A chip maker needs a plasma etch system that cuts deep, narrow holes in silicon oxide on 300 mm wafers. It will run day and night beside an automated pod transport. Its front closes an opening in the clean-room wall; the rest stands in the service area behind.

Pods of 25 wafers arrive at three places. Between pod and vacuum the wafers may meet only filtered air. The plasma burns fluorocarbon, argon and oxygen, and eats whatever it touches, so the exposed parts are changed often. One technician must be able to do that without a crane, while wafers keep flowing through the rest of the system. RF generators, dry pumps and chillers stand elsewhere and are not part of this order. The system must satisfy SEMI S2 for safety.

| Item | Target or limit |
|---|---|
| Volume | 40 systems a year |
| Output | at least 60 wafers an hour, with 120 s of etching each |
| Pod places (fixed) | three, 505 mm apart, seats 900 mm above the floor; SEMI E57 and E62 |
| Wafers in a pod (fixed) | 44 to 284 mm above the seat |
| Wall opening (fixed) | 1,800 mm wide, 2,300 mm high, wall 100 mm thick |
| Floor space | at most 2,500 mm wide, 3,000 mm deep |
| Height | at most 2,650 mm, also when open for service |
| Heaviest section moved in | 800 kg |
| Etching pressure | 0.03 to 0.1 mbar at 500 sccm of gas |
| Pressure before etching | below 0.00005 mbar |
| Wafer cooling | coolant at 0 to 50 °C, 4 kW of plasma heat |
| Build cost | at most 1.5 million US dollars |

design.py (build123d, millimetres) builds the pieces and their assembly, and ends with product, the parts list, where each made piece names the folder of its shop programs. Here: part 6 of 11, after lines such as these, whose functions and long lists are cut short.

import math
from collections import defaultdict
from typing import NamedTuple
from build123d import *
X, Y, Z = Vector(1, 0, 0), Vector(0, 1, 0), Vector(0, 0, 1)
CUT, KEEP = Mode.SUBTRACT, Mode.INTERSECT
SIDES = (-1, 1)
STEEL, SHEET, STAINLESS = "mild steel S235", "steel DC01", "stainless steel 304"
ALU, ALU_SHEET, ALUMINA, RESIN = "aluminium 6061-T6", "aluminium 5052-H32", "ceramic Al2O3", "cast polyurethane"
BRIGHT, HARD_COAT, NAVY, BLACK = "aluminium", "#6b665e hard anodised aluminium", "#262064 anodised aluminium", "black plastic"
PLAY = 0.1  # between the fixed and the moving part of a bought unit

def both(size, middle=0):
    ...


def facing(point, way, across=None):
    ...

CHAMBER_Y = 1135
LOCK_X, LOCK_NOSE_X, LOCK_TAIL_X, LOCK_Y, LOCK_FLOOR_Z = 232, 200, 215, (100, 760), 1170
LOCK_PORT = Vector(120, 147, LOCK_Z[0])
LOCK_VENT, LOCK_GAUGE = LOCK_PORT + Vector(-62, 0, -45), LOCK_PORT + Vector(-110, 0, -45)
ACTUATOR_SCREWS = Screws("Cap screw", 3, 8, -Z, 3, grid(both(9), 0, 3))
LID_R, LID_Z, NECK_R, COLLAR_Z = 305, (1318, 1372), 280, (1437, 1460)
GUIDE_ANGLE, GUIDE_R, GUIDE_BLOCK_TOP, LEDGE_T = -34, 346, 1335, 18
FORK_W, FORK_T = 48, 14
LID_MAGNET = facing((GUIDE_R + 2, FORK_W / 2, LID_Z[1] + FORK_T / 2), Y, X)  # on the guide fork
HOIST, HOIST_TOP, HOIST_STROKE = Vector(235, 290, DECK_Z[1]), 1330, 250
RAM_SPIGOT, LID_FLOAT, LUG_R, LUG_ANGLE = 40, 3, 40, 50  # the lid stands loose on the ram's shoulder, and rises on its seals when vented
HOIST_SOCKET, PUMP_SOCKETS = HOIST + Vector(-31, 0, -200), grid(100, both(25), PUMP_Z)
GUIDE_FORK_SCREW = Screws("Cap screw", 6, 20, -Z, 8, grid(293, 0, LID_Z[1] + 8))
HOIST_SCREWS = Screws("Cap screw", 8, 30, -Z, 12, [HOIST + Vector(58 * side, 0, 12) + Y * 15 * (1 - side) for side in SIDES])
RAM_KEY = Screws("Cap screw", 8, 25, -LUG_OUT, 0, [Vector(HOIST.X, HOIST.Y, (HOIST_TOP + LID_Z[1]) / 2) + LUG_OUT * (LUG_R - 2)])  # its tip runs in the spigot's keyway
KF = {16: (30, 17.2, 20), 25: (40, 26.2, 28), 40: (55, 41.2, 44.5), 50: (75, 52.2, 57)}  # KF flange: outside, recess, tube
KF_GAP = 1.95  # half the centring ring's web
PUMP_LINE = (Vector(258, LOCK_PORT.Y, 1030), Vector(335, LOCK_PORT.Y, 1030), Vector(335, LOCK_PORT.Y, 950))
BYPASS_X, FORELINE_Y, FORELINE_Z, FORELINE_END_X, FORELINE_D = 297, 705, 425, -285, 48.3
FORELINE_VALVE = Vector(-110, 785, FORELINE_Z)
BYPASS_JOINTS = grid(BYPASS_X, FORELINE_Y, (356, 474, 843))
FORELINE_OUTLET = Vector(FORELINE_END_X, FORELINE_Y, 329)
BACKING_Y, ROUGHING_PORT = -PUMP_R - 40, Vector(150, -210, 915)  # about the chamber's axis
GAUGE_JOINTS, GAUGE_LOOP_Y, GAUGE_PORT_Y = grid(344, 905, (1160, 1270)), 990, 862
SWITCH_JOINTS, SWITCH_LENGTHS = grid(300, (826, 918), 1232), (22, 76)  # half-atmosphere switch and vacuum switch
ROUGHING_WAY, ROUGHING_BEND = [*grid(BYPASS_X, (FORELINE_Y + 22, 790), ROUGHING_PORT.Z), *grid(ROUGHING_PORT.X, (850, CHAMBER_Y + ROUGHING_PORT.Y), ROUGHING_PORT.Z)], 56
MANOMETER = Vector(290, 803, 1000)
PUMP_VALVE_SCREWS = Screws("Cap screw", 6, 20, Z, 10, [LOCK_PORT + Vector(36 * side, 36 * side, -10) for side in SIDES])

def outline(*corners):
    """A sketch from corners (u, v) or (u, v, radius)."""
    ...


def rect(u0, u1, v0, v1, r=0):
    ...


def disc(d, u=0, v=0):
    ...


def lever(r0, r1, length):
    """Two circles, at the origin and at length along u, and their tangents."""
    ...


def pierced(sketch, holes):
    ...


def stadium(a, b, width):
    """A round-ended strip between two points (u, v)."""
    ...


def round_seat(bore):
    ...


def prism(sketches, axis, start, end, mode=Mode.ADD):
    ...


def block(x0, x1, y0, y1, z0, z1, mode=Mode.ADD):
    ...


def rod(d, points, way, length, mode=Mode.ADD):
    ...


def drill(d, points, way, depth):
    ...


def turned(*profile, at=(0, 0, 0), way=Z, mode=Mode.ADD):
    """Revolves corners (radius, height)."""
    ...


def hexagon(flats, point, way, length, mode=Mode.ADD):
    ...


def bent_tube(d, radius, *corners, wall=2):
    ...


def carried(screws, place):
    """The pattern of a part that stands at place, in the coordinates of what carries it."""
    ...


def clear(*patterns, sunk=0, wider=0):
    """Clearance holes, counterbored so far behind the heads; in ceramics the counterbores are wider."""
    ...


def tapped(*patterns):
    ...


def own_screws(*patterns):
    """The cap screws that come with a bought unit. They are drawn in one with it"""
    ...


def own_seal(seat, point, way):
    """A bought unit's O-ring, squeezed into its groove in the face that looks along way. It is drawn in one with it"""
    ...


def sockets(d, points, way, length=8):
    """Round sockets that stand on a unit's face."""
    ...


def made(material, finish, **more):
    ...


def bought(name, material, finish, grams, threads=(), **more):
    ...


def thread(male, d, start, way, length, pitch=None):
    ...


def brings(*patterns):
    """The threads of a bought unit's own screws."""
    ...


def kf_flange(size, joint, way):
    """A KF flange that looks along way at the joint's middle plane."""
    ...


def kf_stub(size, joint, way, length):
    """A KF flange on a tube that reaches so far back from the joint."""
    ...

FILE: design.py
@made("brass C360", "brass")
def make_guide_fork():
    high = LID_Z[1]
    with BuildPart() as fork:
        prism(outline((NECK_R + 3, high), (LID_R + 10, high, 9), (LID_R + 10, high - 28), (GUIDE_R - 15, high - 28), (GUIDE_R + 16, high), (GUIDE_R + 16, high + FORK_T), (NECK_R + 3, high + FORK_T)), Y, *both(FORK_W / 2))
        block(LID_R, GUIDE_R + 16, *both(15), high - 28, high, CUT)
        drill(16.5, (GUIDE_R, 0, high), Z, FORK_T)
        clear(GUIDE_FORK_SCREW, sunk=6)
        tapped(carried(ACTUATOR_SCREWS, LID_MAGNET))
    return fork.part


HOIST_UNIT = "self-locking electric lifting column, guided screw actuator with keyed spigot end and two flange screws, stroke 250, 4 kN, 600 N m, 24 V 120 W"


@bought(HOIST_UNIT, "steel", "stainless", 11000, brings(HOIST_SCREWS))
def make_lid_hoist():
    with BuildPart() as column:
        turned((0, -270), (40, -270), (40, 0), (46, 0), (46, 150), (52, 150), (52, 175), (28 + PLAY, 175), (28 + PLAY, -221), (0, -221), at=HOIST)
        prism(Pos(*tuple(HOIST_SCREWS.points[1])[:2]) * Rot(0, 0, 165.5) * lever(14, 14, 120), Z, HOIST.Z, HOIST.Z + 12)
        drill(56 + 2 * PLAY, HOIST, Z, 12)
        drill(24, HOIST_SOCKET, -X, 10)
        sockets(12, HOIST_SOCKET, -X)
        clear(HOIST_SCREWS)
        own_screws(HOIST_SCREWS)
    return column.part


@bought(HOIST_UNIT, "steel", "chrome", 5000)
def make_hoist_ram():
    with BuildPart() as ram:
        rod(56, HOIST - Z * 220, Z, HOIST_TOP - HOIST.Z + 220)
        r, height = (RAM_SPIGOT - PLAY) / 2, LID_Z[1] - HOIST_TOP + LID_FLOAT
        turned((0, 0), (r, 0), (r, height), (r - 2, height + 4), (0, height + 4), at=(HOIST.X, HOIST.Y, HOIST_TOP))
        keyway = stadium((-1, 0), (LID_FLOAT - PLAY, 0), RAM_KEY.d + 2 * PLAY)
        extrude(facing(RAM_KEY.points[0], RAM_KEY.way, Z) * keyway, amount=RAM_KEY.length + 1, dir=RAM_KEY.way, mode=CUT)
    return ram.part


# ---------------------------------------------------------------- vacuum lines

def kf_collar(size, wall, edge=0):
    """What lies round two butted flanges. The centring ring is drawn in one with it"""
    outside, recess, tube = (d / 2 for d in KF[size])
    rim = KF_GAP + 3
    lip = [(recess - 1, KF_GAP), (outside, KF_GAP), (outside, rim), (tube + 2, rim + (outside - tube - 2) * math.tan(math.radians(15))), (tube + 2, 8), (outside + wall, 8, edge)]
    turned(*lip, *[(r, -h, *more) for r, h, *more in reversed(lip)])


def kf_clamp(size):
    outside = KF[size][0] / 2
    with BuildPart() as clamp:
        kf_collar(size, 7.5, 2)
        for side in SIDES:
            block(side * (outside + 4), side * (outside + 18), *both(9), *both(6))
        rod(6, (outside + 12, 0, 0), Y, 36)
        prism(rect(16, 26, *both(13), 4), X, outside + 10, outside + 14)
    return clamp.part


CLAMPS = {size: f"hinged wing-nut clamp with centring ring and FKM O-ring, KF{size}" for size in KF}


@bought(CLAMPS[25], "aluminium", "stainless", 70)
def make_small_clamp():
    return kf_clamp(25)


@bought(CLAMPS[40], "aluminium", "stainless", 94)
def make_middle_clamp():
    return kf_clamp(40)


@bought(CLAMPS[50], "aluminium", "stainless", 130)
def make_large_clamp():
    return kf_clamp(50)


@bought("chain clamp of three segments with tension screw, centring ring and FKM O-ring, KF25", "aluminium", "stainless", 75)
def make_chain_clamp():
    outside = KF[25][0] / 2
    with BuildPart() as clamp:
        kf_collar(25, 10)
        hexagon(54, (0, 0, -8), Z, 16, KEEP)
        joints = [Rot(0, 0, angle) for angle in (0, 120, 240)]
        prism([joint * rect(outside + 0.5, outside + 11, *both(1.5)) for joint in joints], Z, *both(8), CUT)
        prism([joint * rect(outside + 1, outside + 7, *both(8), 2.5) for joint in joints[1:]], Z, *both(9.5))  # links
        prism([joint * disc(3, outside + 4, v) for joint in joints[1:] for v in both(5)], Z, *both(10.5))
        for side in SIDES:
            block(outside + 4, outside + 16, 2 * side, 9 * side, *both(6))
        rod(5, (outside + 11, -12, 0), Y, 21)
        rod(8.5, (outside + 11, 9, 0), Y, 5)
        hexagon(4, (outside + 11, 14, 0), -Y, 3, CUT)
    return clamp.part


@bought("load lock valve block: air angle valve KF50 with soft start, air-operated nitrogen vent valve, Pirani gauge 24 V and O-ring flange with two screws", "stainless steel", "stainless", 2900, brings(PUMP_VALVE_SCREWS))
def make_lock_pump_valve():
    joint = PUMP_LINE[0]
    with BuildPart() as valve:
        prism(rect(*both(44, LOCK_PORT.X), *both(44, LOCK_PORT.Y), 6), Z, LOCK_PORT.Z - 10, LOCK_PORT.Z)
        turned((0, 10), (30, 10), (30, 75), (38, 75), (38, 160), (33, 160), (33, 240, 4), (0, 240), at=LOCK_PORT, way=-Z)
        kf_stub(50, joint, X, joint.X - LOCK_PORT.X)
        rod(20, LOCK_GAUGE, X, LOCK_PORT.X - LOCK_GAUGE.X)
        rod(32, [LOCK_VENT + Z * 16, LOCK_GAUGE + Z * 16], -Z, 76)
        sockets(12, LOCK_VENT + Y * 14, Y)
        drill(8, LOCK_GAUGE, X, LOCK_PORT.X - LOCK_GAUGE.X)
        drill(6, LOCK_VENT, Y, 22)
        drill(40, LOCK_PORT, -Z, 140)
        drill(50, joint, -X, joint.X - LOCK_PORT.X)
        clear(PUMP_VALVE_SCREWS)
        own_screws(PUMP_VALVE_SCREWS)
    return valve.part


@bought("mitred elbow KF50, legs 75 and 78", "stainless steel 304", "stainless", 480)
def make_pump_elbow():
    start, corner, end = PUMP_LINE
    with BuildPart() as elbow:
        sweep(facing(start + X * 5, X) * pierced(disc(KF[50][2]), [disc(KF[50][2] - 4)]), Wire.make_polygon([start + X * 5, corner, end + Z * 5], close=False), transition=Transition.RIGHT)
        kf_flange(50, start, -X)
        kf_flange(50, end, -Z)
    return elbow.part


@bought("pneumatic angle valve KF40, shut by its spring, with weld stub, inlet elbow and leak-check hand valve", "stainless steel 304", "stainless", 2600)
def make_foreline_valve():  # shuts the turbo pump off while the chamber is roughed
    centre, joint = FORELINE_VALVE, Vector(0, CHAMBER_Y + BACKING_Y, FORELINE_Z)
    with BuildPart() as valve:
        turned((0, -32), (32, -32, 4), (32, 60), (26, 60), (26, 80), (38, 80), (38, 165, 5), (0, 165), at=centre, way=-X)
        rod(KF[40][2], centre, -Y, centre.Y - FORELINE_Y - 8)
        bent_tube(KF[40][2], 45, centre + X * 30, (0, centre.Y, FORELINE_Z), joint - Y * 5)
        kf_flange(40, joint, Y)
        turned((0, 0), (7, 0), (7, 85), (17, 85), (17, 115), (9, 115), (9, 122), (15, 122), (15, 142, 3), (0, 142), at=centre)
        drill(40, centre + X * 32, -X, 60)
        drill(38, centre, -Y, centre.Y - FORELINE_Y)
        drill(FORELINE_D, (centre.X - 40, FORELINE_Y, FORELINE_Z), X, 80)
    return valve.part


@made(STAINLESS, "stainless")
def make_foreline():
    with BuildPart() as tube:
        prism(pierced(disc(FORELINE_D, FORELINE_Y, FORELINE_Z), [disc(FORELINE_D - 6, FORELINE_Y, FORELINE_Z)]), X, FORELINE_END_X + 50, BYPASS_X - 40)
        drill(38, (FORELINE_VALVE.X, FORELINE_Y, FORELINE_Z), Y, 30)
    return tube.part


@bought("weld elbow with one flange KF40", "stainless steel 304", "stainless", 300)
def make_foreline_elbow():  # for the dry pump's line
    corner = Vector(FORELINE_END_X, FORELINE_Y, FORELINE_Z)
    with BuildPart() as elbow:
        bent_tube(KF[40][2], 35, corner + X * 50, corner, FORELINE_OUTLET + Z * 5)
        kf_flange(40, FORELINE_OUTLET, -Z)
    return elbow.part


@bought("reducing tee KF40 to KF25 with weld branch, blank flange and its clamp", "stainless steel 304", "stainless", 545)
def make_foreline_tee():
    low, high, _ = BYPASS_JOINTS
    centre = Vector(BYPASS_X, FORELINE_Y, FORELINE_Z)
    with BuildPart() as tee:
        rod(47, centre - Z * 28, Z, 56)
        rod(KF[40][2], centre, -X, 40)
        drill(38, centre, -X, 40)
        drill(40, centre - Z * 28, Z, 52)
        drill(22, centre, Z, 30)
        kf_stub(40, low, -Z, centre.Z - low.Z - 27)
        kf_stub(25, high, Z, high.Z - centre.Z - 27)
        add(facing(low, -Z, -Y) * kf_clamp(40))
        kf_flange(40, low, Z)
        rod(KF[40][2] - 2, low - Z * (KF_GAP + 2.5), -Z, 2.5)  # the clean-out port is blanked off
    return tee.part


@bought("bellows tube KF25, 365 long", "stainless steel 316L", "stainless", 380)
def make_bypass_bellows():
    _, low, high = BYPASS_JOINTS
    with BuildPart() as tube:
        kf_stub(25, low, -Z, high.Z - low.Z - 5)
        kf_flange(25, high, Z)
        turned((13, 0), *[(r, 7 * k + h) for k in range(10) for r, h in ((14.5, 0), (18, 2), (18, 5))], (13, 70), at=(BYPASS_X, FORELINE_Y, 660))
    return tube.part


@bought("air angle valve KF25, shut by its spring, with O-ring quick coupling for tube 28", "stainless steel", "#c9c8c0 paint", 800)
def make_bypass_valve():
    joint = BYPASS_JOINTS[2]
    with BuildPart() as valve:
        prism(rect(*both(22, joint.X), *both(22, joint.Y), 5), Z, joint.Z + 20, 972)
        kf_stub(25, joint, -Z, 21)
        drill(22, joint, Z, ROUGHING_PORT.Z - joint.Z + 12)
        rod(40, (joint.X, joint.Y + 22, ROUGHING_PORT.Z), Y, 20)
        drill(22, (joint.X, joint.Y, ROUGHING_PORT.Z), Y, 22)
        drill(KF[25][2], (joint.X, joint.Y + 22, ROUGHING_PORT.Z), Y, 20)
    return valve.part


@made(ALU, HARD_COAT)
def make_roughing_pipe():
    with BuildPart() as pipe:
        bent_tube(KF[25][2], ROUGHING_BEND, *ROUGHING_WAY)
    return pipe.part


@bought("gauge manifold: air isolation valve KF25 shut by its spring, half-atmosphere switch and vacuum switch 24 V on KF16 clamps, swivel stem M16 x 1 with FKM O-ring flange", "stainless steel", "stainless", 1150, thread(True, 16, (LOCK_TAIL_X, GAUGE_PORT_Y, GAUGE_JOINTS[1].Z - 10), -X, 12, 1))
def make_gauge_valve():
    joint, wall = GAUGE_JOINTS[1], GAUGE_JOINTS[1].X - LOCK_TAIL_X
    stem, branch = Vector(joint.X, GAUGE_PORT_Y, joint.Z - 10), Vector(SWITCH_JOINTS[0].X, GAUGE_PORT_Y, SWITCH_JOINTS[0].Z)
    with BuildPart() as valve:
        prism(rect(*both(20, joint.X), *both(20, GAUGE_PORT_Y), 3), Z, joint.Z - 24, joint.Z + 28)
        rod(38, stem, -Z, 55)
        turned((0, 0), (11, 0), (11, wall - 6), (16, wall - 6), (16, wall), (8, wall), (8, wall + 12), (0, wall + 12), at=stem, way=-X)
        own_seal(round_seat(20), stem - X * wall, -X)
        kf_stub(25, joint, Y, joint.Y - GAUGE_PORT_Y - 19)
        for side, flange, length, d in zip(SIDES, SWITCH_JOINTS, SWITCH_LENGTHS, (12, 30)):
            rod(12, (flange.X, GAUGE_PORT_Y, flange.Z), Y * side, abs(flange.Y - GAUGE_PORT_Y))
            turned((0, -5), (KF[16][0] / 2, -KF_GAP), (KF[16][0] / 2, KF_GAP), (5, 6), (5, 0.3 * length), (d / 2, 0.3 * length), (d / 2, length, 2), (0, length), at=flange, way=Y * side)
            add(facing(flange, -Y, Z) * kf_clamp(16))
        rod(12, branch, Z, stem.Z - branch.Z)
        drill(6, branch, Z, stem.Z - branch.Z)
        drill(7, SWITCH_JOINTS[0], Y, SWITCH_JOINTS[1].Y - SWITCH_JOINTS[0].Y)
        drill(10, stem, -X, 150)
        drill(22, joint, -Y, joint.Y - GAUGE_PORT_Y + 6)
    return valve.part


@bought("return bend KF25, 110 between legs", "stainless steel 304", "stainless", 330)
def make_gauge_loop():
    low, high = GAUGE_JOINTS
    with BuildPart() as bend:
        bent_tube(KF[25][2], 42, low + Y * 5, (low.X, GAUGE_LOOP_Y, low.Z), (high.X, GAUGE_LOOP_Y, high.Z), high + Y * 5)
        for joint in GAUGE_JOINTS:
            kf_flange(25, joint, -Y)
    return bend.part


@bought("heated capacitance manometer 0.13 mbar, side port KF25, 24 V 15 W", "stainless steel", "chrome", 1300)
def make_manometer():
    joint = GAUGE_JOINTS[0]
    with BuildPart() as gauge:
        rod(90, MANOMETER, Z, 142)
        prism(rect(MANOMETER.X - 42, joint.X + 18, *both(42, MANOMETER.Y), 14), Z, joint.Z - 18, joint.Z + 18)
        kf_stub(25, joint, Y, joint.Y - MANOMETER.Y - 30)
    return gauge.part


# ---------------------------------------------------------------- places and bodies

PLACES, BODIES = defaultdict(list), defaultdict(list, frame=[])
JOINS, WELDMENTS, JOINTS, DRIVES, COUPLES, LOOPS, STOPS, TOOLS, MATES, FLOWS, HARNESSES = ([] for _ in range(11))
